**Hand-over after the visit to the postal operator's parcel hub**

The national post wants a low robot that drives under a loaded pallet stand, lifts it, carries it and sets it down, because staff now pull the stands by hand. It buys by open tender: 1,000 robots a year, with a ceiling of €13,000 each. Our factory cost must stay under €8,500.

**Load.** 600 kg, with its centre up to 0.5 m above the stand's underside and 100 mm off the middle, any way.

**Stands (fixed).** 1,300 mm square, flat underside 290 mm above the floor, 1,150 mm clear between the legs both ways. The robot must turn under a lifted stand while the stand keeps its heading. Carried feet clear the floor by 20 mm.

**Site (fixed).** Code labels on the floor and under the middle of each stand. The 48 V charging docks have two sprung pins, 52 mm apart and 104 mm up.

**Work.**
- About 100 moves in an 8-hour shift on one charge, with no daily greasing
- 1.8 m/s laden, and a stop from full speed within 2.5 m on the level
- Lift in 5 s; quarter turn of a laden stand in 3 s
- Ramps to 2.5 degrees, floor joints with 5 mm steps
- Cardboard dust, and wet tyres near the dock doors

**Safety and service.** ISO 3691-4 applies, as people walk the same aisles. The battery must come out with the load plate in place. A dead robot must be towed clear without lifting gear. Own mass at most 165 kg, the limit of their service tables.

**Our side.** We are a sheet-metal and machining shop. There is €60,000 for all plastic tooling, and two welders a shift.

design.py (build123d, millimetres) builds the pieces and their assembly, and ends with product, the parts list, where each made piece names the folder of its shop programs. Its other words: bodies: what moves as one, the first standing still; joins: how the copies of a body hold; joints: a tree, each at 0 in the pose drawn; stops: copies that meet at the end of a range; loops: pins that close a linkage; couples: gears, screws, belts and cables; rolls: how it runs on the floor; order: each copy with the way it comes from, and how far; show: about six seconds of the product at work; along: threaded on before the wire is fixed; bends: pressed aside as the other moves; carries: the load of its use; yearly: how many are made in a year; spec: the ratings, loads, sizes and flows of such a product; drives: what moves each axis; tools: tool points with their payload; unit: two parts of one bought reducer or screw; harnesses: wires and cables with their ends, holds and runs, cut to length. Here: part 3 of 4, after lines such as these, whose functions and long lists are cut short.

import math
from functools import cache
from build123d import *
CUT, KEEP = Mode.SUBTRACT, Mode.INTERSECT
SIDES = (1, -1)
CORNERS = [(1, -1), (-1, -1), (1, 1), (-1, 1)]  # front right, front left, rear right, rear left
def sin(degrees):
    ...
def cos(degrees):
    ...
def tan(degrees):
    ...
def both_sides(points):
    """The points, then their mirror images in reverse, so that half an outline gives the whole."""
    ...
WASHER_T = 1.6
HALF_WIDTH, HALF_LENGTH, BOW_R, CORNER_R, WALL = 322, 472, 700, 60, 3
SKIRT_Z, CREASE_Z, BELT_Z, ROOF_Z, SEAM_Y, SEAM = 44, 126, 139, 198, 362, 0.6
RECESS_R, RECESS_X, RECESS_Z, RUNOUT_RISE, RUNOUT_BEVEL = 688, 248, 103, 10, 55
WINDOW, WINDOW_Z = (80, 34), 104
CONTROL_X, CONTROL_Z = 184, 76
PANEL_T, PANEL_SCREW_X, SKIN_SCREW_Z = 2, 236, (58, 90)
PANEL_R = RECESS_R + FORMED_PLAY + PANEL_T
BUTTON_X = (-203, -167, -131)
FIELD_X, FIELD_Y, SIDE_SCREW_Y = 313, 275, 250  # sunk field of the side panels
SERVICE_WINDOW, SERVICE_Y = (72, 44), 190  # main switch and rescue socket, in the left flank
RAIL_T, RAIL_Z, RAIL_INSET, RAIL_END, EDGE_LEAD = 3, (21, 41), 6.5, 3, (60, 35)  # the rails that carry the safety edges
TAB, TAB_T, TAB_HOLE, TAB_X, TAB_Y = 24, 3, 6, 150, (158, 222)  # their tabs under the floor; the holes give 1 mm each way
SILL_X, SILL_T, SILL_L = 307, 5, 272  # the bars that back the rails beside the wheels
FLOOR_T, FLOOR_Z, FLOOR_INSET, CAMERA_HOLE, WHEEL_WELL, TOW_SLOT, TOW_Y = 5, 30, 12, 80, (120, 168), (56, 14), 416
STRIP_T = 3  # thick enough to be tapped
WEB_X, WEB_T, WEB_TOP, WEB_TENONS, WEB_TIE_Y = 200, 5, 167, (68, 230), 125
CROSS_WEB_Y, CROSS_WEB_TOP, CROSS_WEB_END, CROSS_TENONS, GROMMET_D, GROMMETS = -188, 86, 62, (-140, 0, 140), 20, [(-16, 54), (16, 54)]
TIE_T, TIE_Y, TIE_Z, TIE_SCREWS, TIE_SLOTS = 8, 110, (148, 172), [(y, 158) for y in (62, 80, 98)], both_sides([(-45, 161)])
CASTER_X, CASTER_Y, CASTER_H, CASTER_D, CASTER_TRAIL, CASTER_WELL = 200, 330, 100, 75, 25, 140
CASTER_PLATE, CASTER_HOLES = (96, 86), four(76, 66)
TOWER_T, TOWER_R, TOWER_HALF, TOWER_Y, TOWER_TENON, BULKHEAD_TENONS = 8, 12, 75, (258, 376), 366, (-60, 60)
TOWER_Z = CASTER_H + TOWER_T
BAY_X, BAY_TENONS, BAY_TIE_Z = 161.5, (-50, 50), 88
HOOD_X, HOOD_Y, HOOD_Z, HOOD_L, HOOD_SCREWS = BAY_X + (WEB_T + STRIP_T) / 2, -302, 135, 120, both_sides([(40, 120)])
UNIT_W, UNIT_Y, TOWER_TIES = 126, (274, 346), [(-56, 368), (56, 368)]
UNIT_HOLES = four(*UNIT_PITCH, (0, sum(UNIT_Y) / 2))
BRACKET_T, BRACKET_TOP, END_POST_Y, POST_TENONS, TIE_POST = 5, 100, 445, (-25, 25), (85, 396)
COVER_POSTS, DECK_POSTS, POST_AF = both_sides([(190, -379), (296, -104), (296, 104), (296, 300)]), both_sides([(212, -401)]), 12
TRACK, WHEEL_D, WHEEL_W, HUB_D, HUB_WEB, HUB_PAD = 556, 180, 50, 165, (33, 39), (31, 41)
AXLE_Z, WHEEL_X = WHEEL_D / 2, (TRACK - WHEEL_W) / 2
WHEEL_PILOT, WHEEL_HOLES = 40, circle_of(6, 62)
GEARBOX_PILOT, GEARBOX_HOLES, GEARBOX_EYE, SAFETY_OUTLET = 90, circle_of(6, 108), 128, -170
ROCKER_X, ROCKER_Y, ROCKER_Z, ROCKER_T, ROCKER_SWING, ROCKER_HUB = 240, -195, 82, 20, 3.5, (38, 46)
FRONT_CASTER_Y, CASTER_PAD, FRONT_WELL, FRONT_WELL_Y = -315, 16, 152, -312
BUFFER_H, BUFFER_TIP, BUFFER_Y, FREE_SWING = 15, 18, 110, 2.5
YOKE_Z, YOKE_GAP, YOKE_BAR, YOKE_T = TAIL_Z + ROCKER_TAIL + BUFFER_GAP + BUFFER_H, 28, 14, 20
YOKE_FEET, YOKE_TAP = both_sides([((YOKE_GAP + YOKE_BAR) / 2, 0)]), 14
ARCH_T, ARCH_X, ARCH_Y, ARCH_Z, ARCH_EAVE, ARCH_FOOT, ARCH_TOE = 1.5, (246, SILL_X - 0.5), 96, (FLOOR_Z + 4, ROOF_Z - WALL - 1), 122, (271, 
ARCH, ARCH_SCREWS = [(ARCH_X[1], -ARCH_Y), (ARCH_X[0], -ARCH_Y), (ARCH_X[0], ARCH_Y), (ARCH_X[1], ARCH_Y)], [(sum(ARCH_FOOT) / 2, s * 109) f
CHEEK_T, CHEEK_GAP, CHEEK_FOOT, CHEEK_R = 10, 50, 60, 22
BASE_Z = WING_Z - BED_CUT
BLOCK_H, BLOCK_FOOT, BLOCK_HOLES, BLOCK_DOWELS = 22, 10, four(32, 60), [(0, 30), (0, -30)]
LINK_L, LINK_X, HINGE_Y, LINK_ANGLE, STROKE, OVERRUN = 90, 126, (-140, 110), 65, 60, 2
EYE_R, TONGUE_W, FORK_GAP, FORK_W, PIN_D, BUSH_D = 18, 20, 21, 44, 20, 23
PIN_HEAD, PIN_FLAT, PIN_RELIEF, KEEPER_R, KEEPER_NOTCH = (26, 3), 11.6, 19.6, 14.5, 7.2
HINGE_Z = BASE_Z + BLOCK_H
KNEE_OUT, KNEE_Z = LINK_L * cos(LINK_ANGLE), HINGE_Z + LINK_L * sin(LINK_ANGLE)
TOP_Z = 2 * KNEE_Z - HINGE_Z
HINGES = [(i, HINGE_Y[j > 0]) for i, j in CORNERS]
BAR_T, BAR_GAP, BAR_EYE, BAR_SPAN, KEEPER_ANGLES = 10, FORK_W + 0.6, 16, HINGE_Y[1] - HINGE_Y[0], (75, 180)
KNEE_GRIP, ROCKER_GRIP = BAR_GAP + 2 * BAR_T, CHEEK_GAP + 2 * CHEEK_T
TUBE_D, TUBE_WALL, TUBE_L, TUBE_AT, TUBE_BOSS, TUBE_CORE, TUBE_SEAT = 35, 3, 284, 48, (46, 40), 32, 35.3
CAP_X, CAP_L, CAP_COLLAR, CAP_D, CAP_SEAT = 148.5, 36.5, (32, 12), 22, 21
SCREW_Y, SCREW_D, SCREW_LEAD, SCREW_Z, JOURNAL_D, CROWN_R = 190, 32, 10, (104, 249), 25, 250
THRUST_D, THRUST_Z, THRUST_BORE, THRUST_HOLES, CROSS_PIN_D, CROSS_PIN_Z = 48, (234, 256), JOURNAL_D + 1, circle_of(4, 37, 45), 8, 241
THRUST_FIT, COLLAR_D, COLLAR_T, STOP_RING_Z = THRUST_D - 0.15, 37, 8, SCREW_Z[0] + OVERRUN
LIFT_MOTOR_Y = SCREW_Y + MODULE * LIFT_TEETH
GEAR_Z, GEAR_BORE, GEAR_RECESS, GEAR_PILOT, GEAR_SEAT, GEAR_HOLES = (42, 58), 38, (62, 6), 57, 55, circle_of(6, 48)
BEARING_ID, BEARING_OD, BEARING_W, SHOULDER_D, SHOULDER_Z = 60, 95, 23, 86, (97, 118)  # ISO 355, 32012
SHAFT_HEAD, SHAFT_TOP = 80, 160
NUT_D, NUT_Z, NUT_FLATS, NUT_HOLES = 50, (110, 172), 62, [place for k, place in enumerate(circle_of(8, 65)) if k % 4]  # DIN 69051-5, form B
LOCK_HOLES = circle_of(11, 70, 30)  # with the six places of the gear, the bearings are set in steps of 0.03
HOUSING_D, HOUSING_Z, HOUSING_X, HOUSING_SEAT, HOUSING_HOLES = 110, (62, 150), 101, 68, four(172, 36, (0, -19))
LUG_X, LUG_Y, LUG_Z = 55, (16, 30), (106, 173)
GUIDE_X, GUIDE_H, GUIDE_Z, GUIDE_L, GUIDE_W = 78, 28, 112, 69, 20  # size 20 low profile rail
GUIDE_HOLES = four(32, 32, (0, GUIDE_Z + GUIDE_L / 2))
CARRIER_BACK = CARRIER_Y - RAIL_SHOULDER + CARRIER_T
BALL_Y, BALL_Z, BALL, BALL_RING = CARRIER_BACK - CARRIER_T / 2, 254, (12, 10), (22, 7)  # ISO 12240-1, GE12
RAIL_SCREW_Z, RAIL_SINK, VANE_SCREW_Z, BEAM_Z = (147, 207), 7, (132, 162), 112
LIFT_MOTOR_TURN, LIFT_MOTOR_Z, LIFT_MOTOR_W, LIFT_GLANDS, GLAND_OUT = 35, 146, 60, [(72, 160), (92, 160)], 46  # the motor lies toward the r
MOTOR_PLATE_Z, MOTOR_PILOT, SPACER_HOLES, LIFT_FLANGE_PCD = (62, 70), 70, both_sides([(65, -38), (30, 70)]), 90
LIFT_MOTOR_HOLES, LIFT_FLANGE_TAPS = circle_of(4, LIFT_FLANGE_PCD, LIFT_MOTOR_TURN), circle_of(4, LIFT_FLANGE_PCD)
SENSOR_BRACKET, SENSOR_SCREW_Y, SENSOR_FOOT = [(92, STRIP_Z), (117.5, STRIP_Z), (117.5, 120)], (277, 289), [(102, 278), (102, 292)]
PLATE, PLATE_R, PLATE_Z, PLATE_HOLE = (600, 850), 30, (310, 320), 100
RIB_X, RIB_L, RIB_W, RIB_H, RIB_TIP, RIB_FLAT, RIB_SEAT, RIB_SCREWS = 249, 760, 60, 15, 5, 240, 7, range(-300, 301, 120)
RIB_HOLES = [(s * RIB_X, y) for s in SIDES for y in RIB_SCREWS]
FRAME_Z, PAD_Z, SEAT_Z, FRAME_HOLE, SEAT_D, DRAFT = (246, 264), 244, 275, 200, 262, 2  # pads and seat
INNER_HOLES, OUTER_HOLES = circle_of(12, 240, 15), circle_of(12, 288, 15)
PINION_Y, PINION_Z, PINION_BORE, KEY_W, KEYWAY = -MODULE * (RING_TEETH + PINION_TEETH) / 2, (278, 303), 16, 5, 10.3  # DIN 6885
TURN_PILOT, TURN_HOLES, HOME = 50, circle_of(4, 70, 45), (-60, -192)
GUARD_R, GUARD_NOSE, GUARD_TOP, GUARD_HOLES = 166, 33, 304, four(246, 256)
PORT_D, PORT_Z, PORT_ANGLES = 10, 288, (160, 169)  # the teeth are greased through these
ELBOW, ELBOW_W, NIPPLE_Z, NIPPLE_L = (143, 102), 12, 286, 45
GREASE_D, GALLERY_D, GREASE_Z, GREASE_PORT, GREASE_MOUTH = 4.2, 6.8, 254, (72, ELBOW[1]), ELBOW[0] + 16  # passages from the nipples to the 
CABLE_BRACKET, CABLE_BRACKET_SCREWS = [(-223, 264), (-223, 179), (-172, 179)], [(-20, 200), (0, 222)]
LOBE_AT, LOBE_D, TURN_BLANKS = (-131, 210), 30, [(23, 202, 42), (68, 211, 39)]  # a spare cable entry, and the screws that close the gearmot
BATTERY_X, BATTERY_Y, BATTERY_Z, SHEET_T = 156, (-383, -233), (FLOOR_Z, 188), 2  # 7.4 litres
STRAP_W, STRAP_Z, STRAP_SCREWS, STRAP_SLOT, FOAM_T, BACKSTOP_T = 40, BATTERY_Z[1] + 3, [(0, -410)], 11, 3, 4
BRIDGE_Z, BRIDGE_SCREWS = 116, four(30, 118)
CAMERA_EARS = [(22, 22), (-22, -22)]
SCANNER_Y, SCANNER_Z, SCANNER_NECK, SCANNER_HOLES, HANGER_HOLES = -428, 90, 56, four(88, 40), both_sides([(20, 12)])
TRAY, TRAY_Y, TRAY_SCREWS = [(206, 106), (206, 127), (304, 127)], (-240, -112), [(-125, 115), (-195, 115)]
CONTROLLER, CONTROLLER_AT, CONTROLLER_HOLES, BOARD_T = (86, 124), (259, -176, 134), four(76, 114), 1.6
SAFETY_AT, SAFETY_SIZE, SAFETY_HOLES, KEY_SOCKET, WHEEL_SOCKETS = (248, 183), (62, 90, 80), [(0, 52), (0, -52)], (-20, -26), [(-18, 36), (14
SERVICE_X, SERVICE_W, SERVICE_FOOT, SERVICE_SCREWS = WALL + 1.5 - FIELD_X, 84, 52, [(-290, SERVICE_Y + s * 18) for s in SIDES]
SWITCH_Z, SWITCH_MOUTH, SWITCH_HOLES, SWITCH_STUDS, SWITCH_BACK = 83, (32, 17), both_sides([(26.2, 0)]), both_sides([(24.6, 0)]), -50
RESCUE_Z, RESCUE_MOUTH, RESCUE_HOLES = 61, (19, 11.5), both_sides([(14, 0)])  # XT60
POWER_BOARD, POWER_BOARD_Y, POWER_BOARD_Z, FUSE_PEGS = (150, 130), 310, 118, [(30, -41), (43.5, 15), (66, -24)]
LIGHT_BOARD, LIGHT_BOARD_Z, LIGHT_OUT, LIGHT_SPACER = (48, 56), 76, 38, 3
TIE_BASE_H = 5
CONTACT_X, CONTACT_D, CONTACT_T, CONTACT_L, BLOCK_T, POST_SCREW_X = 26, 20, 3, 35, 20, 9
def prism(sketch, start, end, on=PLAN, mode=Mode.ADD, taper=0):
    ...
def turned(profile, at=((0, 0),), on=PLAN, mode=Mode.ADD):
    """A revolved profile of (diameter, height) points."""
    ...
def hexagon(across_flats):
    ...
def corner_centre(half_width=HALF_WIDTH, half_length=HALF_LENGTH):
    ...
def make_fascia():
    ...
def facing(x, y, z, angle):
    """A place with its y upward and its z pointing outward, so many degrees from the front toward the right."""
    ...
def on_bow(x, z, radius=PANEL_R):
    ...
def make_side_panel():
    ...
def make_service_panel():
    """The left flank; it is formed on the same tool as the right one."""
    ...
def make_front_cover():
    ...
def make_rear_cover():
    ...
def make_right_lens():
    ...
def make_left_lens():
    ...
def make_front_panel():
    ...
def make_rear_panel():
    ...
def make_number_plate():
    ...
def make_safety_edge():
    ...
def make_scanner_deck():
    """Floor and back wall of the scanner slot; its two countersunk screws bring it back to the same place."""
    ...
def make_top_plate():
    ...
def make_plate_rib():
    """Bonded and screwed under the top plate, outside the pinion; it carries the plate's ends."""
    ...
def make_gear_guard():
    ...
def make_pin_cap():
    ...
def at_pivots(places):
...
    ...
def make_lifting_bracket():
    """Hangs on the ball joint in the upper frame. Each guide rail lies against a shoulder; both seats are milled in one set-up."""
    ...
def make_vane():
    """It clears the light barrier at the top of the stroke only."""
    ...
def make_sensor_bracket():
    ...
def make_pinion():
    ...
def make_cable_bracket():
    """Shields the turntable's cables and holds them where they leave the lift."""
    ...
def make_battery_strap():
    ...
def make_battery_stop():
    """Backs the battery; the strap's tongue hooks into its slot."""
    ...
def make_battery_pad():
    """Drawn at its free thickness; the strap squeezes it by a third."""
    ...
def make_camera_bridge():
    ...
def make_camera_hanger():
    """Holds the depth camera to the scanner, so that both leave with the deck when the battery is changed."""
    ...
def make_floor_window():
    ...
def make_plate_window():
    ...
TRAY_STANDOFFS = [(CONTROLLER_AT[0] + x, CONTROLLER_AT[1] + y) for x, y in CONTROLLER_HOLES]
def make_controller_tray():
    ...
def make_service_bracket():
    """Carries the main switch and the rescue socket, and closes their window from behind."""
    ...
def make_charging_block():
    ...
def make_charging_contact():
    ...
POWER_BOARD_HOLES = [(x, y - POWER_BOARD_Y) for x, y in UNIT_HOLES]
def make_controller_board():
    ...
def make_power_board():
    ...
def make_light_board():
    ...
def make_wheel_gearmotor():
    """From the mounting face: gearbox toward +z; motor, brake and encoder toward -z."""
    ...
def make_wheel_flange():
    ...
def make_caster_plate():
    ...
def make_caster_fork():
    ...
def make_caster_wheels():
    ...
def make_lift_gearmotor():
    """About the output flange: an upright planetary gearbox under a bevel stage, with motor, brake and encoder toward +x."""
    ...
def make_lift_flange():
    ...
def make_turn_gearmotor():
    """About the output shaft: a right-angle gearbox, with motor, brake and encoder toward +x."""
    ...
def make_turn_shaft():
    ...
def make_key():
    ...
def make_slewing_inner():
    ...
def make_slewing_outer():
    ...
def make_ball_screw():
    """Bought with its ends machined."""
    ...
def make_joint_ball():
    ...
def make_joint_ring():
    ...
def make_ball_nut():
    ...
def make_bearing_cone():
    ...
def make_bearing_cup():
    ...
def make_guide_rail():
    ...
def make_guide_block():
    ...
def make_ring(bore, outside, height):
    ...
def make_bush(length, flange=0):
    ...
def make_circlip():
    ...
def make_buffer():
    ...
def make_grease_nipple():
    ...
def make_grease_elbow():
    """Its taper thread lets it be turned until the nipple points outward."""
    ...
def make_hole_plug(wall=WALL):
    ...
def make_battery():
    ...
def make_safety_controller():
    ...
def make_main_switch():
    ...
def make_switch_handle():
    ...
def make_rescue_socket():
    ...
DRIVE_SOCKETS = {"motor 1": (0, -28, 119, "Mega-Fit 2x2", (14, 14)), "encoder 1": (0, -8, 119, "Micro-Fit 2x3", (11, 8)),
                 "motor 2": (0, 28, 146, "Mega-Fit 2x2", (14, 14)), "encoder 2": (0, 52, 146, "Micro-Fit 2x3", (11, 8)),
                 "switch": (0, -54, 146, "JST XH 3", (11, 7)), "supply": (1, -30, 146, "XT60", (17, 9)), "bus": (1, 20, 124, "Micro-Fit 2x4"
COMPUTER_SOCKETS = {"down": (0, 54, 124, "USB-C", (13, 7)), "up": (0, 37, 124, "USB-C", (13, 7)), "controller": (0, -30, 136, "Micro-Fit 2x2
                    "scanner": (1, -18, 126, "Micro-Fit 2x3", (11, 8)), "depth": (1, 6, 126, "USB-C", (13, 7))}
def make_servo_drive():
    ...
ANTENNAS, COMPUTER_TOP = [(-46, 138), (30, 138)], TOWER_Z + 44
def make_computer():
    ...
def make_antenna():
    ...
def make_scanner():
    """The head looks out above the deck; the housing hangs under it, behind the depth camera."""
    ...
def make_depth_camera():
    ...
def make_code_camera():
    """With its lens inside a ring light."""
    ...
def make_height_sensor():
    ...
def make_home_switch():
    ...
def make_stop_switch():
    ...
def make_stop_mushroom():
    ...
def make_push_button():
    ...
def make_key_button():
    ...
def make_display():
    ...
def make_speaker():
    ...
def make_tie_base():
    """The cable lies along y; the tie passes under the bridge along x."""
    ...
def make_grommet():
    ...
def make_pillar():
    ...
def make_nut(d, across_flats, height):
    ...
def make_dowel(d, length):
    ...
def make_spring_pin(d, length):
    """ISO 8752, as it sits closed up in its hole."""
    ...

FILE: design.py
@cache
def make_screw(name):
    standard, size = name.split(" M")
    d, length = map(int, size.split("x"))
    shank = [(0, -length), (0.76 * d, -length), (d, 0.12 * d - length)]
    with BuildPart() as piece:
        if standard == "ISO4762":
            head, top, key = {3: 5.5, 4: 7, 5: 8.5, 6: 10, 8: 13}[d], d, {3: 2.5, 4: 3, 5: 4, 6: 5, 8: 6}[d]
            turned([*shank, (d, 0), (head, 0), (head, 0.9 * d), (0.9 * head, top), (0, top)])
        elif standard == "ISO7380":
            head, top, key = {3: 5.7, 4: 7.6, 5: 9.5, 6: 10.5}[d], 0.55 * d, {3: 2, 4: 2.5, 5: 3, 6: 4}[d]
            turned([*shank, (d, 0), (head, 0), (head, 0.15 * top), (0.9 * head, 0.42 * top), (0.7 * head, 0.76 * top), (0.47 * head, top), (0, top)])
        elif standard == "ISO4026":
            top, key = 0, d / 2
            turned([*shank, (d, 0), (0, 0)])
        else:
            top, key = 0, {4: 2.5, 5: 3, 6: 4, 8: 5, 12: 8}[d]
            turned([*shank, (d, -0.62 * d), (2.24 * d, 0), (0, 0)])
        prism(hexagon(key), top, top - 0.45 * d, mode=CUT)
    return piece.part


# Places

UP, DOWN, AHEAD, BEHIND = (0, 0, 1), (0, 0, -1), (0, -1, 0), (0, 1, 0)
HERE, ABOUT = Pos(), Rot(0, 0, 180)
ENDS = (HERE, ABOUT)


def toward(way, x, y, z):
    """A place whose z points that way."""
    return Plane((x, y, z), (0, way[0], 0) if way[0] else (1, 0, 0), way).location


def over(points, z, way=UP, centre=(0, 0)):
    return [toward(way, centre[0] + x, centre[1] + y, z) for x, y in points]


def across(side, x, y, z, outward=1):
    return toward((side * outward, 0, 0), side * x, y, z)


def at_corner(i, j, out, z):
    x, y = corner_centre()
    return facing(i * (x + out * sin(45)), j * (y + out * cos(45)), z, i * (90 + j * 45))


TOWERS = [Pos(s * CASTER_X, 0) for s in SIDES]
HOODS = [Pos(0, HOOD_Y) * end for end in ENDS]
UNITS = dict(zip(("Computer-1", "Servo drive-1"), (Pos(s * ROCKER_X, HOOD_Y + sum(UNIT_Y) / 2, HOOD_Z - TOWER_Z) * ABOUT for s in SIDES))) | {"Servo drive-2": TOWERS[0]}
CASTERS = [Pos(s * x, y) for x, y in ((ROCKER_X, FRONT_CASTER_Y), (CASTER_X, CASTER_Y)) for s in SIDES]
GEARBOXES = [across(s, ROCKER_X - ROCKER_T / 2, 0, AXLE_Z) for s in SIDES]
WHEELS = [across(s, WHEEL_X, 0, AXLE_Z) for s in SIDES]
ROCKER_AXES = [across(s, ROCKER_X, ROCKER_Y, ROCKER_Z) for s in SIDES]
ROCKER_PINS = [place * ABOUT for place in ROCKER_AXES]
BASE_PINS = [across(s, LINK_X, y, HINGE_Z, -1) for s, y in HINGES]
PIVOTS = [Pos(place.position) for place in BASE_PINS]
KNEE_PINS = [across(s, LINK_X, y + KNEE_OUT, KNEE_Z) * Rot(0, 0, s * (KEEPER_ANGLES[y > 0] + 90)) for s, y in HINGES]
TOP_PINS = [across(s, LINK_X, y, TOP_Z) for s, y in HINGES]
KEPT_PINS = [(place, KNEE_GRIP / 2) for place in KNEE_PINS] + [(place, ROCKER_GRIP / 2) for place in ROCKER_PINS]
# front lower, front upper, rear lower, rear upper; right before left
LINKS = [across(1, s * LINK_X, y + out, z) * Rot(0, 0, angle) for y in HINGE_Y for out, z, angle in ((0, HINGE_Z, LINK_ANGLE), (KNEE_OUT, KNEE_Z, 180 - LINK_ANGLE)) for s in SIDES]
BALL_JOINT = Pos(0, BALL_Y, BALL_Z)
COLLAR = toward(DOWN, 0, SCREW_Y, SCREW_Z[0])
SCREW_AXIS, LIFT_MOTOR, PINION_AXIS = Pos(0, SCREW_Y), Pos(0, LIFT_MOTOR_Y), Pos(0, PINION_Y) * Rot(0, 0, 90)
LIFT_GEARMOTOR = LIFT_MOTOR * Rot(0, 0, LIFT_MOTOR_TURN)
GEARS = [SCREW_AXIS, LIFT_MOTOR * Rot(0, 0, 90)]

BEARINGS = [toward(UP, 0, SCREW_Y, SHOULDER_Z[1]), toward(DOWN, 0, SCREW_Y, SHOULDER_Z[0])]
GUIDES = [Pos(s * GUIDE_X, 0) for s in SIDES]
CAMERAS = [toward(UP, 0, 0, BRIDGE_Z + STRIP_T), toward(DOWN, 0, 0, BRIDGE_Z)]
NOSES = [end * facing(0, -END_POST_Y, WINDOW_Z, 0) for end in ENDS]
CONTACTS = [NOSES[1] * Pos(s * CONTACT_X, 0) for s in SIDES]
STOPS = [end * on_bow(CONTROL_X, CONTROL_Z) for end in ENDS]
BUTTONS = [ABOUT * on_bow(x, CONTROL_Z) for x in BUTTON_X]
END_BRACKETS = [end * on_bow(s * PANEL_SCREW_X, 0, math.sqrt((RECESS_R - WALL) ** 2 - 10 ** 2)) for end in ENDS for s in SIDES]
SIDE_BRACKETS = [end * facing(FIELD_X - WALL, s * SIDE_SCREW_Y, 0, 90) for end in ENDS for s in SIDES]
LIGHT_BRACKETS = [at_corner(i, j, LIGHT_OUT, 0) for i, j in CORNERS]
TIE_BRACKETS = [facing(s * TIE_POST[0], TIE_POST[1] - BRACKET_T / 2, 0, 0) for s in SIDES]
END_POST = ABOUT * facing(0, -END_POST_Y, 0, 0)
TAB_ROOTS = [*(facing(s * (HALF_WIDTH - RAIL_INSET - RAIL_T), -y, 0, s * 90) for y in TAB_Y for s in SIDES),
             *(on_bow(s * TAB_X, 0, math.sqrt((BOW_R - RAIL_INSET - RAIL_T) ** 2 - (TAB / 2) ** 2)) for s in SIDES)]
SILL_ROOTS = [facing(SILL_X, s * (SILL_L - TAB) / 2, 0, 90) for s in SIDES]
TABS = [end * root * Pos(0, FLOOR_Z - FLOOR_T, -TAB / 2) * Rot(90, 0, 0) for roots in (TAB_ROOTS, SILL_ROOTS) for end in ENDS for root in roots]
BUFFERS = both_sides([(ROCKER_X, BUFFER_Y)])
YOKE_SCREWS = [(x + u, y + v) for x, y in BUFFERS for u, v in YOKE_FEET]
FLOOR_SINKS = COVER_POSTS + DECK_POSTS + YOKE_SCREWS
FLOOR_TAPS = {4: [(tab.position.X, tab.position.Y) for tab in TABS] + [(SAFETY_AT[0] + x, SAFETY_AT[1] + y) for x, y in SAFETY_HOLES] + both_sides(ARCH_SCREWS) + SERVICE_SCREWS,
              6: STRAP_SCREWS + BUFFERS}
SPEAKER = facing(300, 140, 0, 90)
SAFETY = Pos(*SAFETY_AT, FLOOR_Z)
SWITCH, RESCUE = (facing(SERVICE_X + SHEET_T / 2, SERVICE_Y, z, -90) for z in (SWITCH_Z, RESCUE_Z))
POWER_BOARD_AT = Pos(-CASTER_X, POWER_BOARD_Y, POWER_BOARD_Z)
FLIP = Rot(180, 0, 0)


def on_brackets(brackets, out):
    return [place * Pos(0, z, out) for place in brackets for z in SKIN_SCREW_Z]


TIE_BASES = {  # what each sticks to, and where
    "drive flank": ("Servo drive-1", across(-1, ROCKER_X - UNIT_W / 2, HOOD_Y, 168, -1) * Rot(0, 0, 90)),
    **{name: ("Lift gearmotor-1", LIFT_GEARMOTOR * Pos(x, 0, LIFT_MOTOR_Z + LIFT_MOTOR_W / 2) * Rot(0, 0, 90 - turn)) for name, x, turn in (("lift neck", 51, 0), ("lift motor", 145, LIFT_MOTOR_TURN))},
    **{name: ("Base plate-1", Pos(x, y, BASE_Z) * Rot(0, 0, turn)) for name, x, y, turn in (("bed middle", 48, 66, 90), ("bed right", 122, 58, 90), ("bed rear", 163, 112, 0))},
    "lift leads": ("Servo drive-2", Pos(152, 288, TOWER_Z + 50) * Rot(0, 0, 45)),
    "height lead": ("Servo drive-2", Pos(190, 295, TOWER_Z + 50)),
    "floor camera": ("Floor plate-1", Pos(GROMMETS[0][0], -110, FLOOR_Z)),
    "floor camera out": ("Floor plate-1", Pos(75, -222, FLOOR_Z) * Rot(0, 0, 90)),
    "load camera": ("Floor plate-1", Pos(GROMMETS[1][0], -110, FLOOR_Z)),
    "load camera out": ("Floor plate-1", Pos(105, -208, FLOOR_Z) * Rot(0, 0, 90)),
    **{name: ("Computer-1", across(1, ROCKER_X - UNIT_W / 2, HOOD_Y, z, -1) * Rot(0, 0, 90)) for name, z in (("battery link", 145), ("scanner link", 160), ("computer flank", 176))},
    "rear flank": ("Servo drive-2", across(1, CASTER_X + UNIT_W / 2, 325, 132) * Rot(0, 0, 90)),
    "turn gearbox": ("Turn gearmotor-1", toward(DOWN, 10, PINION_Y - 16, 178) * Rot(0, 0, 90)),
    "home lead": ("Cable bracket-1", toward(BEHIND, -71, CABLE_BRACKET[0][0] + 1, 190) * Rot(0, 0, 90)),
    **{name: ("Scanner deck-1", toward(DOWN, x, y, BELT_Z) * Rot(0, 0, 90)) for name, x, y in (("scanner lead", 175, -412), ("depth lead", 135, -432))},
    **{f"nose {hand}": ("Floor plate-1", Pos(s * 90, -425, FLOOR_Z) * Rot(0, 0, 90)) for s, hand in zip(SIDES, ("right", "left"))},
}

AT = {
    "Web": [Pos(s * (WEB_X + WEB_T / 2), 0) for s in SIDES],
    "Grommet": [toward(AHEAD, x, CROSS_WEB_Y - WEB_T / 2, z) for x, z in GROMMETS],
    "Web tie": [end * Pos(WEB_X - TIE_T, 0) for end in ENDS],
    "Cheek": [place * Pos(0, 0, s * (CHEEK_GAP + CHEEK_T) / 2) for s in SIDES for place in ROCKER_AXES],
    "Skin bracket": END_BRACKETS + SIDE_BRACKETS + LIGHT_BRACKETS + TIE_BRACKETS + [SPEAKER],
    "Bumper tab": TABS,
    "Bumper washer": [tab * Pos(0, 0, TAB_T) for tab in TABS],
    "Cover post": over(COVER_POSTS, 0),
    "Pivot block": PIVOTS,
    "Base pin": BASE_PINS, "Top pin": TOP_PINS, "Knee pin": KNEE_PINS, "Rocker pin": ROCKER_PINS,
    "Long bush": LINKS + TOP_PINS,
    "Short bush": [place * Pos(LINK_L, 0) * turn * Pos(0, 0, FORK_W / 2 - 5.5) for place in LINKS for turn in (HERE, FLIP)],
    "Flanged bush": [place * turn * Pos(0, 0, ROCKER_HUB[1] / 2 - 10) for place in ROCKER_AXES for turn in (HERE, FLIP)],
    "Circlip": [place * FLIP * Pos(0, 0, face + 0.25) for place, face in [(place, FORK_W / 2) for place in [base * Rot(0, 0, 90) for base in BASE_PINS] + TOP_PINS] + KEPT_PINS],
    "Side bar": [Pos(s * (LINK_X + k * (BAR_GAP + BAR_T) / 2), HINGE_Y[0] + KNEE_OUT, KNEE_Z) for s in SIDES for k in SIDES],
    "Pin cap": [place * Pos(0, 0, CAP_X - LINK_X) for place in TOP_PINS],
    "Bump buffer": over(BUFFERS, YOKE_Z, DOWN),
    "Droop buffer": over(BUFFERS, FLOOR_Z),
    "Dowel": over(at_pivots(BLOCK_DOWELS), BASE_Z - 6),
    "Dust seal": [toward(UP, 0, SCREW_Y, HOUSING_Z[1] - 5.8), toward(DOWN, 0, SCREW_Y, HOUSING_Z[0] + 6)],
    "Grease elbow": [end * Pos(*ELBOW) for end in ENDS],
    "Grease nipple": [across(s, ELBOW[0] + ELBOW_W / 2, s * ELBOW[1], NIPPLE_Z) for s in SIDES],
    "Hole plug": [facing(0, 0, PORT_Z, angle) * Pos(0, 0, GUARD_R - (PORT_Z - FRAME_Z[1] - 8) * tan(1)) for angle in PORT_ANGLES],
    "Antenna": [UNITS["Computer-1"] * toward(BEHIND, x, UNIT_Y[1], z) for x, z in ANTENNAS],
    "Pillar": [TOWERS[1] * Pos(x, y) for x, y in UNIT_HOLES],
    "Standoff": over(TRAY_STANDOFFS, CONTROLLER_AT[2] - 8),
    "Tie base": [place for _, place in TIE_BASES.values()],
    "Ball washer": [BALL_JOINT * Pos(0, 0, BALL[1] / 2)],
    "Light spacer": on_brackets(LIGHT_BRACKETS, 0),
    "Stop nut": [place * FLIP * Pos(0, 0, PANEL_T + 0.15) for place in STOPS],
    "Button nut": [place * FLIP * Pos(0, 0, PANEL_T + 0.1) for place in BUTTONS],
    "Contact nut": [place * FLIP * Pos(0, 0, z) for z in (0, 6.4) for place in CONTACTS],
    "Terminal nut": [SWITCH * place for place in over(SWITCH_STUDS, SWITCH_BACK - 1.2, DOWN)],
    "Bracket plug": [toward(AHEAD, LOBE_AT[0], CABLE_BRACKET[0][0] - SHEET_T / 2, LOBE_AT[1])],
    "Gearbox washer": [unit * place for unit in GEARBOXES for place in over(GEARBOX_HOLES, ROCKER_T)],
    "Wheel washer": [wheel * place for wheel in WHEELS for place in over(WHEEL_HOLES, HUB_PAD[1])],
    "Housing washer": over(HOUSING_HOLES, HOUSING_SEAT, UP, (0, SCREW_Y)),
}


def on_washers(name):
    return [place * Pos(0, 0, WASHER_T) for place in AT[name]]


SCREWS = {  # size and places; every screw has a locking patch on its thread
    "Caster screw": ("ISO4762 M8x14", [caster * place for caster in CASTERS[2:] for place in over(CASTER_HOLES, CASTER_H - 6, DOWN)]),
    "Front caster screw": ("ISO4762 M8x20", [caster * place for caster in CASTERS[:2] for place in over(CASTER_HOLES, CASTER_H - 6, DOWN)]),
    "Block screw": ("ISO4762 M6x16", [pivot * place for pivot in AT["Pivot block"] for place in over(BLOCK_HOLES, BLOCK_FOOT - BLOCK_H)]),
    "Gearbox screw": ("ISO4762 M6x30", on_washers("Gearbox washer")),
    "Wheel screw": ("ISO4762 M8x20", on_washers("Wheel washer")),
    "Tie screw": ("ISO4762 M8x14", [across(s, WEB_X + WEB_T, y, z) for s in SIDES for y, z in both_sides(TIE_SCREWS)]),
    "Keeper screw": ("ISO4762 M4x8", [place * Pos(0, -KEEPER_R, face) for place, face in KEPT_PINS]),
    "Hood screw": ("ISO10642 M5x10", [hood * across(1, BAY_X - WEB_T / 2, y, z, -1) for hood in HOODS for y, z in HOOD_SCREWS]),
    "Yoke screw": ("ISO10642 M5x16", over(YOKE_SCREWS, FLOOR_Z - FLOOR_T, DOWN)),
    "Arch screw": ("ISO4762 M4x6", over(both_sides(ARCH_SCREWS), FLOOR_Z + ARCH_T)),
    "Cap screw": ("ISO4762 M6x30", [place * Pos(0, 0, CAP_SEAT) for place in AT["Pin cap"]]),
    "Nut screw": ("ISO4762 M8x20", over(NUT_HOLES, NUT_Z[1], UP, (0, SCREW_Y))),
    "Lock screw": ("ISO4762 M4x25", over(LOCK_HOLES[:1], GEAR_Z[0], DOWN, (0, SCREW_Y))),
    "Gear screw": ("ISO4762 M5x16", [gear * place for gear in GEARS for place in over(GEAR_HOLES, GEAR_Z[0] + GEAR_RECESS[1], DOWN)]),
    "Guide screw": ("ISO4762 M5x20", [toward(AHEAD, s * GUIDE_X + x, SCREW_Y + LUG_Y[0], z) for s in SIDES for x, z in GUIDE_HOLES]),
    "Housing screw": ("ISO4762 M8x40", on_washers("Housing washer")),
    "Lift motor screw": ("ISO10642 M6x16", over(LIFT_MOTOR_HOLES, MOTOR_PLATE_Z[0], DOWN, (0, LIFT_MOTOR_Y))),
    "Spacer screw": ("ISO4762 M8x40", over(SPACER_HOLES, MOTOR_PLATE_Z[1], UP, (0, LIFT_MOTOR_Y))),
    "Rail screw": ("ISO4762 M6x14", [toward(BEHIND, s * GUIDE_X, CARRIER_BACK - RAIL_SINK, z) for s in SIDES for z in RAIL_SCREW_Z]),
    "Stop screw": ("ISO10642 M12x25", [COLLAR * Pos(0, 0, COLLAR_T)]),
    "Stud screw": ("ISO4762 M8x30", on_washers("Ball washer")),
    "Vane screw": ("ISO7380 M4x8", [toward(BEHIND, GUIDE_X, CARRIER_BACK + SHEET_T, z) for z in VANE_SCREW_Z]),
    "Sensor screw": ("ISO4762 M3x6", [across(1, 113, y, BEAM_Z, -1) for y in SENSOR_SCREW_Y]),
    "Foot screw": ("ISO4762 M4x8", over(BRIDGE_SCREWS + SENSOR_FOOT, BASE_Z + STRIP_T)),
    "Turn motor screw": ("ISO4762 M5x20", over(FRAME_BOLTS[0][2], FRAME_Z[1] - FRAME_BOLTS[0][1])),
    "Frame screw": ("ISO4762 M5x16", over(FRAME_BOLTS[1][2], FRAME_Z[1] - FRAME_BOLTS[1][1])),
    "Shield screw": ("ISO7380 M4x8", [toward(AHEAD, x, CABLE_BRACKET[0][0] - 1, z) for x, z in CABLE_BRACKET_SCREWS]),
    "Blanking screw": ("ISO7380 M5x6", [toward(AHEAD, x, PINION_Y - out, z) for x, z, out in TURN_BLANKS]),
    "Ring screw": ("ISO4762 M8x35", over(INNER_HOLES, SEAT_Z + 21)),
    "Pinion screw": ("ISO7380 M6x12", over([(0, PINION_Y)], PINION_Z[1] + WASHER_T)),
    "Guard screw": ("ISO7380 M4x10", over(GUARD_HOLES, FRAME_Z[1] + WALL)),
    "Plate screw": ("ISO10642 M8x25", over(OUTER_HOLES, PLATE_Z[1])),
    "Rib screw": ("ISO7380 M6x16", over(RIB_HOLES, PLATE_Z[0] - RIB_SEAT, DOWN)),
    "Passage screw": ("ISO4026 M8x8", [across(s, GREASE_MOUTH - 1, s * ELBOW[1], GREASE_Z) for s in SIDES]),
    "Target screw": ("ISO4762 M4x6", over([HOME], PLATE_Z[0], DOWN)),
    "Strap screw": ("ISO7380 M6x8", over(STRAP_SCREWS, FLOOR_Z + SHEET_T)),
    "Camera screw": ("ISO4762 M3x6", [camera * place for camera in CAMERAS for place in over(CAMERA_EARS, 3)]),
    "Unit screw": ("ISO4762 M4x10", [unit * place for unit in UNITS.values() for place in over(UNIT_HOLES, TOWER_Z + 4)]),
    "Safety controller screw": ("ISO4762 M4x8", over(SAFETY_HOLES, FLOOR_Z + 3, UP, SAFETY_AT)),
    "Service screw": ("ISO4762 M4x6", over(SERVICE_SCREWS, FLOOR_Z + SHEET_T)),
    "Switch screw": ("ISO7380 M3x6", [unit * place for unit, places in ((SWITCH, SWITCH_HOLES), (RESCUE, RESCUE_HOLES)) for place in over(places, SHEET_T)]),
    "Power board screw": ("ISO7380 M4x8", [POWER_BOARD_AT * place for place in over(POWER_BOARD_HOLES, BOARD_T)]),
    "Tray screw": ("ISO4762 M4x8", [across(1, WEB_X + WEB_T + SHEET_T, y, z) for y, z in TRAY_SCREWS]),
    "Controller screw": ("ISO7380 M3x6", over(TRAY_STANDOFFS, CONTROLLER_AT[2] + BOARD_T)),
    "Light screw": ("ISO7380 M4x10", on_brackets(LIGHT_BRACKETS, LIGHT_SPACER + BOARD_T)),
    "Speaker screw": ("ISO7380 M4x8", on_brackets([SPEAKER], 3)),
    "Nose screw": ("ISO4762 M4x14", [NOSES[1] * Pos(s * POST_SCREW_X, 0, -BRACKET_T) * FLIP for s in SIDES]),
    "Hanger screw": ("ISO7380 M4x8", [NOSES[0] * Pos(s * POST_SCREW_X, 0, -SHEET_T) * FLIP for s in SIDES] + over(HANGER_HOLES, SCANNER_Z - SHEET_T, DOWN, (0, SCANNER_Y))),
    "Panel screw": ("ISO7380 M4x10", on_brackets(END_BRACKETS, PANEL_R - math.sqrt((RECESS_R - WALL) ** 2 - 10 ** 2))),
    "Side screw": ("ISO7380 M4x8", on_brackets(SIDE_BRACKETS, WALL)),
    "Bumper screw": ("ISO7380 M4x10", [place * Pos(0, 0, WASHER_T) for place in AT["Bumper washer"]]),
    "Post screw": ("ISO10642 M5x12", over(COVER_POSTS + DECK_POSTS, FLOOR_Z - FLOOR_T, DOWN)),
    "Scanner screw": ("ISO7380 M4x10", over(SCANNER_HOLES, BELT_Z + STRIP_T, UP, (0, SCANNER_Y))),
    "Deck screw": ("ISO10642 M5x12", over(DECK_POSTS, BELT_Z + STRIP_T)),
    "Cover screw": ("ISO7380 M5x10", over(COVER_POSTS, ROOF_Z)),
}
AT |= {name: places for name, (_, places) in SCREWS.items()}


def screws(name):
    size, places = SCREWS[name]
    return [place * make_screw(size) for place in places]


if __name__ == "__main__":
    assembly = Compound(children=[
        HERE * make_floor_plate(),  # Floor plate-1
        *[place * make_web() for place in AT["Web"]],  # Web
        *[place * ABOUT * make_front_web() for place in AT["Web"]],  # Front web
        HERE * make_cross_web(),  # Cross web-1
        *[place * make_grommet() for place in AT["Grommet"]],  # Grommet
        *[place * make_web_tie() for place in AT["Web tie"]],  # Web tie
        *[place * make_bulkhead() for place in TOWERS],  # Bulkhead
        *[place * make_caster_tower() for place in TOWERS],  # Caster tower
        *[place * make_battery_wall() for place in HOODS],  # Battery wall
        *[place * make_caster_hood() for place in HOODS],  # Caster hood
        *[place * make_cheek() for place in AT["Cheek"]],  # Cheek
        *[place * make_skin_bracket() for place in AT["Skin bracket"]],  # Skin bracket
        END_POST * make_end_post(),  # End post-1
        *[place * make_bumper_rail() for place in ENDS],  # Bumper rail
        *[place * make_wheel_sill() for place in ENDS],  # Wheel sill
        *[place * make_bumper_tab() for place in AT["Bumper tab"]],  # Bumper tab
        *[place * make_cover_post() for place in AT["Cover post"]],  # Cover post
        *[Pos(x, y) * make_deck_post() for x, y in DECK_POSTS],  # Deck post
        *[place * make_caster_plate() for place in CASTERS],  # Caster plate
        *[place * make_caster_fork() for place in CASTERS],  # Caster fork
        *[place * make_caster_wheels() for place in CASTERS],  # Caster wheels
        *[across(1, s * ROCKER_X, 0, 0) * make_rocker() for s in SIDES],  # Rocker
        *[place * make_bush(20, 1.5) for place in AT["Flanged bush"]],  # Flanged bush
        *[place * make_rocker_pin() for place in ROCKER_PINS],  # Rocker pin
        *[place * make_wheel_gearmotor() for place in GEARBOXES],  # Wheel gearmotor
        *[place * make_wheel_flange() for place in GEARBOXES],  # Wheel flange
        *[place * make_wheel_hub() for place in WHEELS],  # Wheel hub
        *[place * make_tyre() for place in WHEELS],  # Tyre
        *[place * make_buffer() for place in AT["Bump buffer"]],  # Bump buffer
        *[place * make_buffer() for place in AT["Droop buffer"]],  # Droop buffer
        *[Pos(x, y) * make_buffer_yoke() for x, y in BUFFERS],  # Buffer yoke
        *[place * make_wheel_arch() for place in ENDS],  # Wheel arch
        HERE * make_base_plate(),  # Base plate-1
        *[place * make_dowel(6, 12) for place in AT["Dowel"]],  # Dowel
        *[place * make_pivot_block() for place in AT["Pivot block"]],  # Pivot block
        *[place * make_front_link() for place in LINKS[:4]],  # Front link
        *[place * Pos(TUBE_AT, 0, -LINK_X - TUBE_L / 2) * make_torque_tube() for place in LINKS[:4:2]],  # Torque tube
        *[place * make_link() for place in LINKS[4:]],  # Link
        *[place * make_bush(20) for place in AT["Long bush"]],  # Long bush
        *[place * make_bush(10) for place in AT["Short bush"]],  # Short bush
        *[place * make_base_pin() for place in AT["Base pin"]],  # Base pin
        *[place * make_knee_pin() for place in KNEE_PINS],  # Knee pin
        *[place * make_top_pin() for place in TOP_PINS],  # Top pin
        *[place * make_circlip() for place in AT["Circlip"]],  # Circlip
        *[place * make_pin_cap() for place in AT["Pin cap"]],  # Pin cap
        *[place * make_side_bar() for place in AT["Side bar"]],  # Side bar
        HERE * make_upper_frame(),  # Upper frame-1
        SCREW_AXIS * make_screw_housing(),  # Screw housing-1
        *[place * make_bearing_cup() for place in BEARINGS],  # Bearing cup
        *[place * make_bearing_cone() for place in BEARINGS],  # Bearing cone
        *[place * make_ring(SHAFT_HEAD, BEARING_OD, 5) for place in AT["Dust seal"]],  # Dust seal
        SCREW_AXIS * make_hollow_shaft(),  # Hollow shaft-1
        SCREW_AXIS * make_locking_ring(),  # Locking ring-1
        SCREW_AXIS * make_ball_nut(),  # Ball nut-1
        SCREW_AXIS * make_ball_screw(),  # Ball screw-1
        Pos(0, SCREW_Y, STOP_RING_Z) * make_stop_ring(),  # Stop ring-1
        COLLAR * make_stop_collar(),  # Stop collar-1
        SCREW_AXIS * make_thrust_cup(),  # Thrust cup-1
        across(1, -22.5, SCREW_Y, CROSS_PIN_Z) * make_spring_pin(CROSS_PIN_D, 45),  # Cross pin-1
        *[place * make_lift_gear() for place in GEARS],  # Lift gear
        LIFT_GEARMOTOR * make_lift_gearmotor(),  # Lift gearmotor-1
        GEARS[1] * make_lift_flange(),  # Lift flange-1
        LIFT_MOTOR * make_motor_plate(),  # Motor plate-1
        *[LIFT_MOTOR * Pos(x, y) * make_spacer() for x, y in SPACER_HOLES],  # Spacer
        HERE * make_lifting_bracket(),  # Lifting bracket-1
        *[place * make_guide_rail() for place in GUIDES],  # Guide rail
        *[place * make_guide_block() for place in GUIDES],  # Guide block
        Pos(0, BALL_Y) * make_ball_stud(),  # Ball stud-1
        BALL_JOINT * make_joint_ball(),  # Joint ball-1
        BALL_JOINT * make_joint_ring(),  # Joint ring-1
        HERE * make_vane(),  # Vane-1
        HERE * make_sensor_bracket(),  # Sensor bracket-1
        HERE * make_height_sensor(),  # Height sensor-1
        Pos(0, PINION_Y) * make_turn_gearmotor(),  # Turn gearmotor-1
        PINION_AXIS * make_turn_shaft(),  # Turn shaft-1
        PINION_AXIS * make_key(),  # Key-1
        PINION_AXIS * make_pinion(),  # Pinion-1
        Pos(0, PINION_Y, PINION_Z[1]) * make_ring(6.4, 24, WASHER_T),  # Pinion washer-1
        HERE * make_cable_bracket(),  # Cable bracket-1
        HERE * make_slewing_inner(),  # Slewing inner ring-1
        HERE * make_slewing_outer(),  # Slewing ring gear-1
        HERE * make_gear_guard(),  # Gear guard-1
        *[place * make_grease_nipple() for place in AT["Grease nipple"]],  # Grease nipple
        *[place * make_grease_elbow() for place in AT["Grease elbow"]],  # Grease elbow
        *[place * make_hole_plug() for place in AT["Hole plug"]],  # Hole plug
        *[place * make_hole_plug(SHEET_T) for place in AT["Bracket plug"]],  # Bracket plug
        Pos(*HOME) * make_home_switch(),  # Home switch-1
        Pos(*HOME, FRAME_Z[1]) * make_nut(12, 18, 6),  # Switch nut-1
        HERE * make_top_plate(),  # Top plate-1
        *[Pos(s * RIB_X, 0) * make_plate_rib() for s in SIDES],  # Plate rib
        Pos(0, 0, PLATE_Z[0] - 3) * make_plate_window(),  # Plate window-1
        Pos(0, 0, FLOOR_Z) * make_floor_window(),  # Floor window-1
        HERE * make_camera_bridge(),  # Camera bridge-1
        *[place * make_code_camera() for place in CAMERAS],  # Code camera
        HERE * make_battery_stop(),  # Battery stop-1
        HERE * make_battery(),  # Battery-1
        HERE * make_battery_pad(),  # Battery pad-1

        HERE * make_battery_strap(),  # Battery strap-1
        *[UNITS[f"Servo drive-{n}"] * make_servo_drive() for n in (1, 2)],  # Servo drive
        UNITS["Computer-1"] * make_computer(),  # Computer-1
        SAFETY * make_safety_controller(),  # Safety controller-1
        Pos(0, SERVICE_Y) * make_service_bracket(),  # Service bracket-1
        SWITCH * make_main_switch(),  # Main switch-1
        SWITCH * make_switch_handle(),  # Switch handle-1
        *[place * make_nut(6, 10, 5.2) for place in AT["Terminal nut"]],  # Terminal nut
        RESCUE * make_rescue_socket(),  # Rescue socket-1
        *[place * make_antenna() for place in AT["Antenna"]],  # Antenna
        *[place * make_pillar() for place in AT["Pillar"]],  # Pillar
        POWER_BOARD_AT * make_power_board(),  # Power board-1
        HERE * make_controller_tray(),  # Controller tray-1
        *[place * make_ring(3, 4.2, 8) for place in AT["Standoff"]],  # Standoff
        Pos(*CONTROLLER_AT) * make_controller_board(),  # Controller board-1
        *[place * make_ring(4.3, 8, LIGHT_SPACER) for place in AT["Light spacer"]],  # Light spacer
        *[place * Pos(0, LIGHT_BOARD_Z, LIGHT_SPACER) * make_light_board() for place in LIGHT_BRACKETS],  # Light board
        *[place * make_tie_base() for place in AT["Tie base"]],  # Tie base
        SPEAKER * make_speaker(),  # Speaker-1
        NOSES[0] * make_depth_camera(),  # Depth camera-1
        HERE * make_camera_hanger(),  # Camera hanger-1
        NOSES[1] * make_charging_block(),  # Charging block-1
        *[place * Pos(0, 0, BLOCK_T) * make_charging_contact() for place in CONTACTS],  # Charging contact
        *[place * make_nut(6, 10, 5.2) for place in AT["Contact nut"]],  # Contact nut
        HERE * make_scanner_deck(),  # Scanner deck-1
        Pos(0, SCANNER_Y) * make_scanner(),  # Scanner-1
        *[place * make_fascia() for place in ENDS],  # Fascia
        *[place * make_right_lens() for place in ENDS],  # Right lens
        *[place * make_left_lens() for place in ENDS],  # Left lens
        HERE * make_side_panel(),  # Side panel-1
        ABOUT * make_service_panel(),  # Service panel-1
        HERE * make_front_panel(),  # Front panel-1
        ABOUT * make_rear_panel(),  # Rear panel-1
        HERE * make_number_plate(),  # Number plate-1
        on_bow(-CONTROL_X, CONTROL_Z) * make_display(),  # Display-1
        *[place * make_stop_switch() for place in STOPS],  # Stop switch
        *[place * make_stop_mushroom() for place in STOPS],  # Stop mushroom
        *[place * make_ring(22, 28, 5) for place in AT["Stop nut"]],  # Stop nut
        BUTTONS[0] * make_push_button(),  # Reset button-1
        BUTTONS[1] * make_push_button(),  # Start button-1
        BUTTONS[2] * make_key_button(),  # Release button-1
        *[place * make_nut(16, 19, 3) for place in AT["Button nut"]],  # Button nut
        *[place * make_safety_edge() for place in ENDS],  # Safety edge
        HERE * make_front_cover(),  # Front cover-1
        HERE * make_rear_cover(),  # Rear cover-1
        *[place * make_ring(6.4, 12, WASHER_T) for place in AT["Gearbox washer"]],  # Gearbox washer
        *[place * make_ring(8.4, 16, WASHER_T) for place in AT["Wheel washer"]],  # Wheel washer
        *[place * make_ring(8.4, 16, WASHER_T) for place in AT["Housing washer"]],  # Housing washer
        *[place * make_ring(8.4, 16, WASHER_T) for place in AT["Ball washer"]],  # Ball washer
        *[place * make_ring(4.3, 12, WASHER_T) for place in AT["Bumper washer"]],  # Bumper washer
        *screws("Caster screw"),  # Caster screw
        *screws("Block screw"),  # Block screw
        *screws("Gearbox screw"),  # Gearbox screw
        *screws("Wheel screw"),  # Wheel screw
        *screws("Tie screw"),  # Tie screw
        *screws("Front caster screw"),  # Front caster screw
        *screws("Keeper screw"),  # Keeper screw
        *screws("Hood screw"),  # Hood screw
        *screws("Yoke screw"),  # Yoke screw
        *screws("Arch screw"),  # Arch screw
        *screws("Stud screw"),  # Stud screw
        *screws("Rib screw"),  # Rib screw
        *screws("Passage screw"),  # Passage screw
        *screws("Safety controller screw"),  # Safety controller screw
        *screws("Service screw"),  # Service screw
        *screws("Switch screw"),  # Switch screw
        *screws("Blanking screw"),  # Blanking screw
        *screws("Hanger screw"),  # Hanger screw
        *screws("Cap screw"),  # Cap screw
        *screws("Nut screw"),  # Nut screw
        *screws("Lock screw"),  # Lock screw
        *screws("Gear screw"),  # Gear screw
        *screws("Guide screw"),  # Guide screw
        *screws("Housing screw"),  # Housing screw
        *screws("Lift motor screw"),  # Lift motor screw
        *screws("Spacer screw"),  # Spacer screw
        *screws("Rail screw"),  # Rail screw
        *screws("Stop screw"),  # Stop screw
        *screws("Vane screw"),  # Vane screw
        *screws("Sensor screw"),  # Sensor screw
        *screws("Foot screw"),  # Foot screw
        *screws("Turn motor screw"),  # Turn motor screw
        *screws("Frame screw"),  # Frame screw
        *screws("Shield screw"),  # Shield screw
        *screws("Ring screw"),  # Ring screw
        *screws("Pinion screw"),  # Pinion screw
        *screws("Guard screw"),  # Guard screw
        *screws("Plate screw"),  # Plate screw
        *screws("Target screw"),  # Target screw
        *screws("Strap screw"),  # Strap screw
        *screws("Camera screw"),  # Camera screw
        *screws("Unit screw"),  # Unit screw
        *screws("Power board screw"),  # Power board screw
        *screws("Tray screw"),  # Tray screw
        *screws("Controller screw"),  # Controller screw
        *screws("Light screw"),  # Light screw
        *screws("Speaker screw"),  # Speaker screw
        *screws("Nose screw"),  # Nose screw
        *screws("Panel screw"),  # Panel screw
        *screws("Side screw"),  # Side screw
        *screws("Bumper screw"),  # Bumper screw
        *screws("Post screw"),  # Post screw
        *screws("Scanner screw"),  # Scanner screw
        *screws("Deck screw"),  # Deck screw
        *screws("Cover screw"),  # Cover screw
    ])


# Wiring

# The nets of each plug, from pin 1 on
POWER_LINK = ["+24V", "+24V_PC", "SAFE1", "SAFE2", "V_DRIVE", "V_CHARGE", "MIRROR", "GND", "GND", "K1_ON", "K2_ON", "PRECHARGE", "CHARGE_ON", "TEST1"]
FRONT_LINK = ["TEST1", "STOP1", "TEST2", "STOP2", "+5V", "GND", "SHOW_TX", "SHOW_RX", "+24V", "LIGHT_F", "+24V", "LIGHT_F", "EDGE_F", "EDGE_F_RETURN"]
REAR_LINK = ["STOP1", "CHAIN1", "STOP2", "CHAIN2", "RESET", "+24V", "WAKE", "GND", "+24V", "LIGHT_R", "+24V", "LIGHT_R", "EDGE_R", "EDGE_R_RETURN", "+24V", "ALARM"]
SAFETY_LINK = ["+24V", "SAFE1", "TEST1", "CHAIN1", "EDGE_F", "EDGE_R", "OSSD1", "FIELD_A", "RESET", "CAN_H", "STO1", "RUN",
               "GND", "SAFE2", "TEST2", "CHAIN2", "EDGE_F_RETURN", "EDGE_R_RETURN", "OSSD2", "FIELD_B", "MIRROR", "CAN_L", "STO2", "GND"]
SCANNER_LINK = ["OSSD1", "FIELD_A", "OSSD2", "FIELD_B"]
DRIVE_BUS = ["+24V", "CAN_H", "STO1", "GND", "GND", "CAN_L", "RUN", "STO2"]
WHEEL_LINK, KEY_LINK = ["+5V", "SIN", "COS", "BRAKE", "GND", "SIN_REF", "COS_REF", "BRAKE_RETURN"], ["KEY_TEST1", "RELEASE1", "KEY_TEST2", "RELEASE2"]
COMPUTER_LINK, BATTERY_LINK = ["+24V_PC", "CAN_H", "GND", "CAN_L"], ["WAKE", "CAN_H", "GND", "CAN_L"]

COLOURS = {"+24V": "red", "+24V_PC": "red", "+5V": "orange", "GND": "black", "CAN_H": "yellow", "CAN_L": "green", "STOP1": "brown", "SAFE1": "brown", "STOP2": "violet", "SAFE2": "violet",
           "SHOW_TX": "grey", "LIGHT_F": "blue", "LIGHT_R": "blue", "ALARM": "blue", "K1_ON": "blue", "K2_ON": "grey", "PRECHARGE": "pink", "CHARGE_ON": "orange", "V_DRIVE": "yellow", "WAKE": "pink",
           "TEST1": "orange", "TEST2": "grey", "CHAIN1": "yellow", "CHAIN2": "green", "MIRROR": "green", "RELEASE1": "orange", "RELEASE2": "pink", "STO1": "brown", "STO2": "violet", "RUN": "blue"}
RIGHT, LEFT, LANE_R = (1, 0, 0), (-1, 0, 0), 8
HANDS = ((1, 1, "right"), (2, -1, "left"))  # as seen from the front


def plug(copy, by, at, out, place=HERE, row=None, **more):
    way = lambda v: list((place * Pos(v)).position - place.position)
    return {"on": copy, "by": by, "at": list((place * Pos(at)).position), "out": way(out)} | ({"row": way(row)} if row else {}) | more


def socket(copy, name):
    face, x, z, kind, _ = (COMPUTER_SOCKETS | DRIVE_SOCKETS)[name]
    return plug(copy, kind, (x, UNIT_Y[face], z), BEHIND if face else AHEAD, UNITS[copy], RIGHT)


def header(board_name, reference, n=1, **more):
    return {"board": f"{board_name} board-{n}", "ref": reference} | more


def tie(copy, at, along):
    return {"tie": copy, "at": list(at), "along": list(along)}


def tie_bases(*hosts):
    """The numbers of the tie bases that stick to these copies."""
    return [n for n, (host, _) in enumerate(TIE_BASES.values(), 1) if host in hosts]


def on_base(name, radius, along):
    return tie(f"Tie base-{list(TIE_BASES).index(name) + 1}", (TIE_BASES[name][1] * Pos(0, 0, TIE_BASE_H + radius)).position, along)


def on_web(copy, side, end):
    return tie(copy, (side * (WEB_X + WEB_T / 2), end * WEB_TIE_Y, WEB_TOP + LANE_R), BEHIND)


def on_wall(n, side):
    return tie(f"Battery wall-{n}", (side * (BAY_X + 2), HOOD_Y - HOOD_L / 2 - 5, BAY_TIE_Z), (0, 0, -side))


def lane(n, side):
    return {f"lane{k}": tie(f"Web tie-{n}", (side * (WEB_X - TIE_T / 2), y, TIE_Z[1] + LANE_R), BEHIND) for k, (y, _) in enumerate(TIE_SLOTS)}


def crossing(radius):
    """The ties from the right caster tower, over two posts, to the left one."""
    out = TOWER_TIES[1][0]
    on_tower = lambda n, x, r: tie(f"Caster tower-{n}", (x, TOWER_Y[1] + r, TOWER_Z - 1), LEFT)
    return {"corner": on_tower(1, CASTER_X + out, radius), "inner": on_tower(1, CASTER_X - out, radius), "far": on_tower(2, -CASTER_X - out, 2),
            **{name: tie(f"Skin bracket-{n}", (s * TIE_POST[0], TIE_POST[1], BRACKET_TOP + 4.5), LEFT) for name, n, s in (("a", 13, 1), ("b", 14, -1))}}


def through_grommet(n):
    x, z = GROMMETS[n - 1]
    return [[x, CROSS_WEB_Y + 12, z], [x, CROSS_WEB_Y - WEB_T - 5, z]]


def braided(*via):
    return {"via": list(via), "cover": "braid"}


def wires(start, nets, pins, finish, size="AWG24", amps=0.2, supply=0):
    """From these pins of one plug to pins 1, 2, ... of the other; the supply's wires may carry more than the rest."""
    return [[net + ">LIGHT" * net.startswith("LIGHT"), f"{start}.{pin}", f"{finish}.{k}", f"{size} {COLOURS.get(net, 'white')}", max(amps, supply * net.startswith(("+", "GND")))]
            for k, (pin, net) in enumerate(((pin, nets[pin - 1]) for pin in pins), 1)]


def pair(net, start, finish, amps, size="AWG12"):
    return [["GND", f"{start}.1", f"{finish}.1", f"{size} black silicone", amps], [net, f"{start}.2", f"{finish}.2", f"{size} red silicone", amps]]


def cable(kind, d, start, finish, nets, amps=0.1):
    spare = iter(("white", "grey", "pink", "blue", "brown", "violet"))
    return {"kind": kind, "d": d, "from": start, "to": finish, "cores": [[net, str(k), str(k), COLOURS.get(net) or next(spare), amps] for k, net in enumerate(nets, 1)]}


def harness(name, after, ends, holds, runs, wires=(), cables=()):
    return {"name": name, "after": after, "ends": ends, "holds": holds, "runs": runs, "wires": list(wires), "cables": list(cables)}


def motor_harness(name, motor, leads, out, place, drive, axis, size, amps, holds, runs, third="BRAKE"):
    """Three phases, and a screened cable for the serial encoder and the brake or the thermistor."""
    return harness(name, UNITS_IN, {"phases": plug(motor, "lead", leads[0], out, place, pitch=4, row=UP if out == AHEAD else BEHIND), "feedback": plug(motor, "lead", leads[1], out, place),
                                    "power": socket(drive, f"motor {axis}"), "signal": socket(drive, f"encoder {axis}")}, holds, runs,
                   [[phase, f"phases.{k}", f"power.{k}", f"{size} {colour} silicone", amps] for k, (phase, colour) in enumerate((("U", "brown"), ("V", "black"), ("W", "grey")), 1)],
                   [cable("6x0.14 screened robot cable", 4.4, "feedback", "signal", ["+5V", "DATA_A", third, "GND", "DATA_B", f"{third}_RETURN"], 0.4)])


def wheel_harness(n, s, hand, web_copy, z, onward):
    return motor_harness(f"{hand} wheel motor", f"Wheel gearmotor-{n}", [(47, -2, -52), (47, -2, -40)], RIGHT, GEARBOXES[n - 1], f"Servo drive-{3 - n}", 1, "AWG14", 19,
                         {"web": tie(web_copy, (s * (WEB_X - 6), s * 172, z), (0, s, 0))}, [["phases", 136, "web"], ["feedback", 135, "web"], *onward], "PTC")


def wheel_safety():
    """Each wheel's brake and safety encoder, straight to the safety controller."""
    ends = {hand: plug(f"Wheel gearmotor-{n}", "lead", (s * 7, 43, SAFETY_OUTLET), (s, 0, 0), GEARBOXES[n - 1]) for n, s, hand in HANDS}
    ends |= {f"{hand} input": plug("Safety controller-1", "Micro-Fit 2x4", (-SAFETY_SIZE[0] / 2, *WHEEL_SOCKETS[n - 1]), LEFT, SAFETY, BEHIND, keyed=f"{hand} coding rib") for n, _, hand in HANDS}
    return harness("Wheel safety", UNITS_IN, ends, {"middle": on_base("bed middle", 3, RIGHT), "side": on_base("bed right", 5, RIGHT), "rear": on_base("bed rear", 5, BEHIND)},
                   [["left", 195, [-54, 60, 92], "middle", 76, "side"], ["right", 165, [62, 58, 92], "side", 80, [152, 68, 48], "rear"], ["rear", 85, "right input"], ["rear", 115, "left input"]],
                   cables=[cable("4x2x0.14 screened robot cable", 4.6, hand, f"{hand} input", WHEEL_LINK, 0.4) for _, _, hand in HANDS])


def switch_harness(name, start, drive, holds, run):
    return harness(name, UNITS_IN, {"switch": start, "drive": socket(drive, "switch")}, holds, [run], cables=[cable("3x0.14 robot cable", 2.8, "switch", "drive", ["+24V", "SIGNAL", "GND"])])


def usb_harness(name, after, start, port, holds, run):
    return harness(name, after, {"camera": start, "computer": socket("Computer-1", port)}, holds, [run], cables=[{"kind": "USB cable", "d": 3.5, "from": "camera", "to": "computer", "amps": 0.4}])


def body_end(n):
    """Stop button, corner lights and safety edge of the front (1) or the rear (2)."""
    return {"stop": plug(f"Stop switch-{n}", "JST XH 4", (0, 0, -22), DOWN, STOPS[n - 1], RIGHT), "right": header("Light", "J1", 2 * n - 1), "left": header("Light", "J1", 2 * n),
            "edge": edge_plug(n, 1)}


def edge_plug(n, half, **more):
    """One half of the pair that joins a safety edge's lead to its harness: on the floor in front, against a tie post behind."""
    # The pair hangs in line on a cable tie; floor and post have no socket
    copy, at, out, row = (("Floor plate-1", (0, -442, FLOOR_Z + 4), LEFT, BEHIND), ("Skin bracket-14", (-TIE_POST[0], TIE_POST[1] + 6, 68), UP, LEFT))[n - 1]
    return plug(copy, "JST PH 2", at, Vector(out) * half, row=row, keyed="yellow label", **more)


def edge_lead(n, name):
    lead = plug(f"Safety edge-{n}", "lead", (0, 0, 0), DOWN, ENDS[n - 1] * on_bow(*EDGE_LEAD, BOW_R - RAIL_INSET), RIGHT, pitch=1.6)
    return harness(f"{name} safety edge", PANELS_ON, {"edge": lead, "plug": edge_plug(n, -1, mates=f"{name}.edge")}, {}, [["edge", 85, "plug"]],
                   wires("edge", [f"EDGE_{name[0]}", f"EDGE_{name[0]}_RETURN"], (1, 2), "plug"))


UNITS_IN, PANELS_ON = "Speaker-1", "@rear bumper"
BUS_CABLE = ("4x2x0.25 twisted pair cable", 5.2)
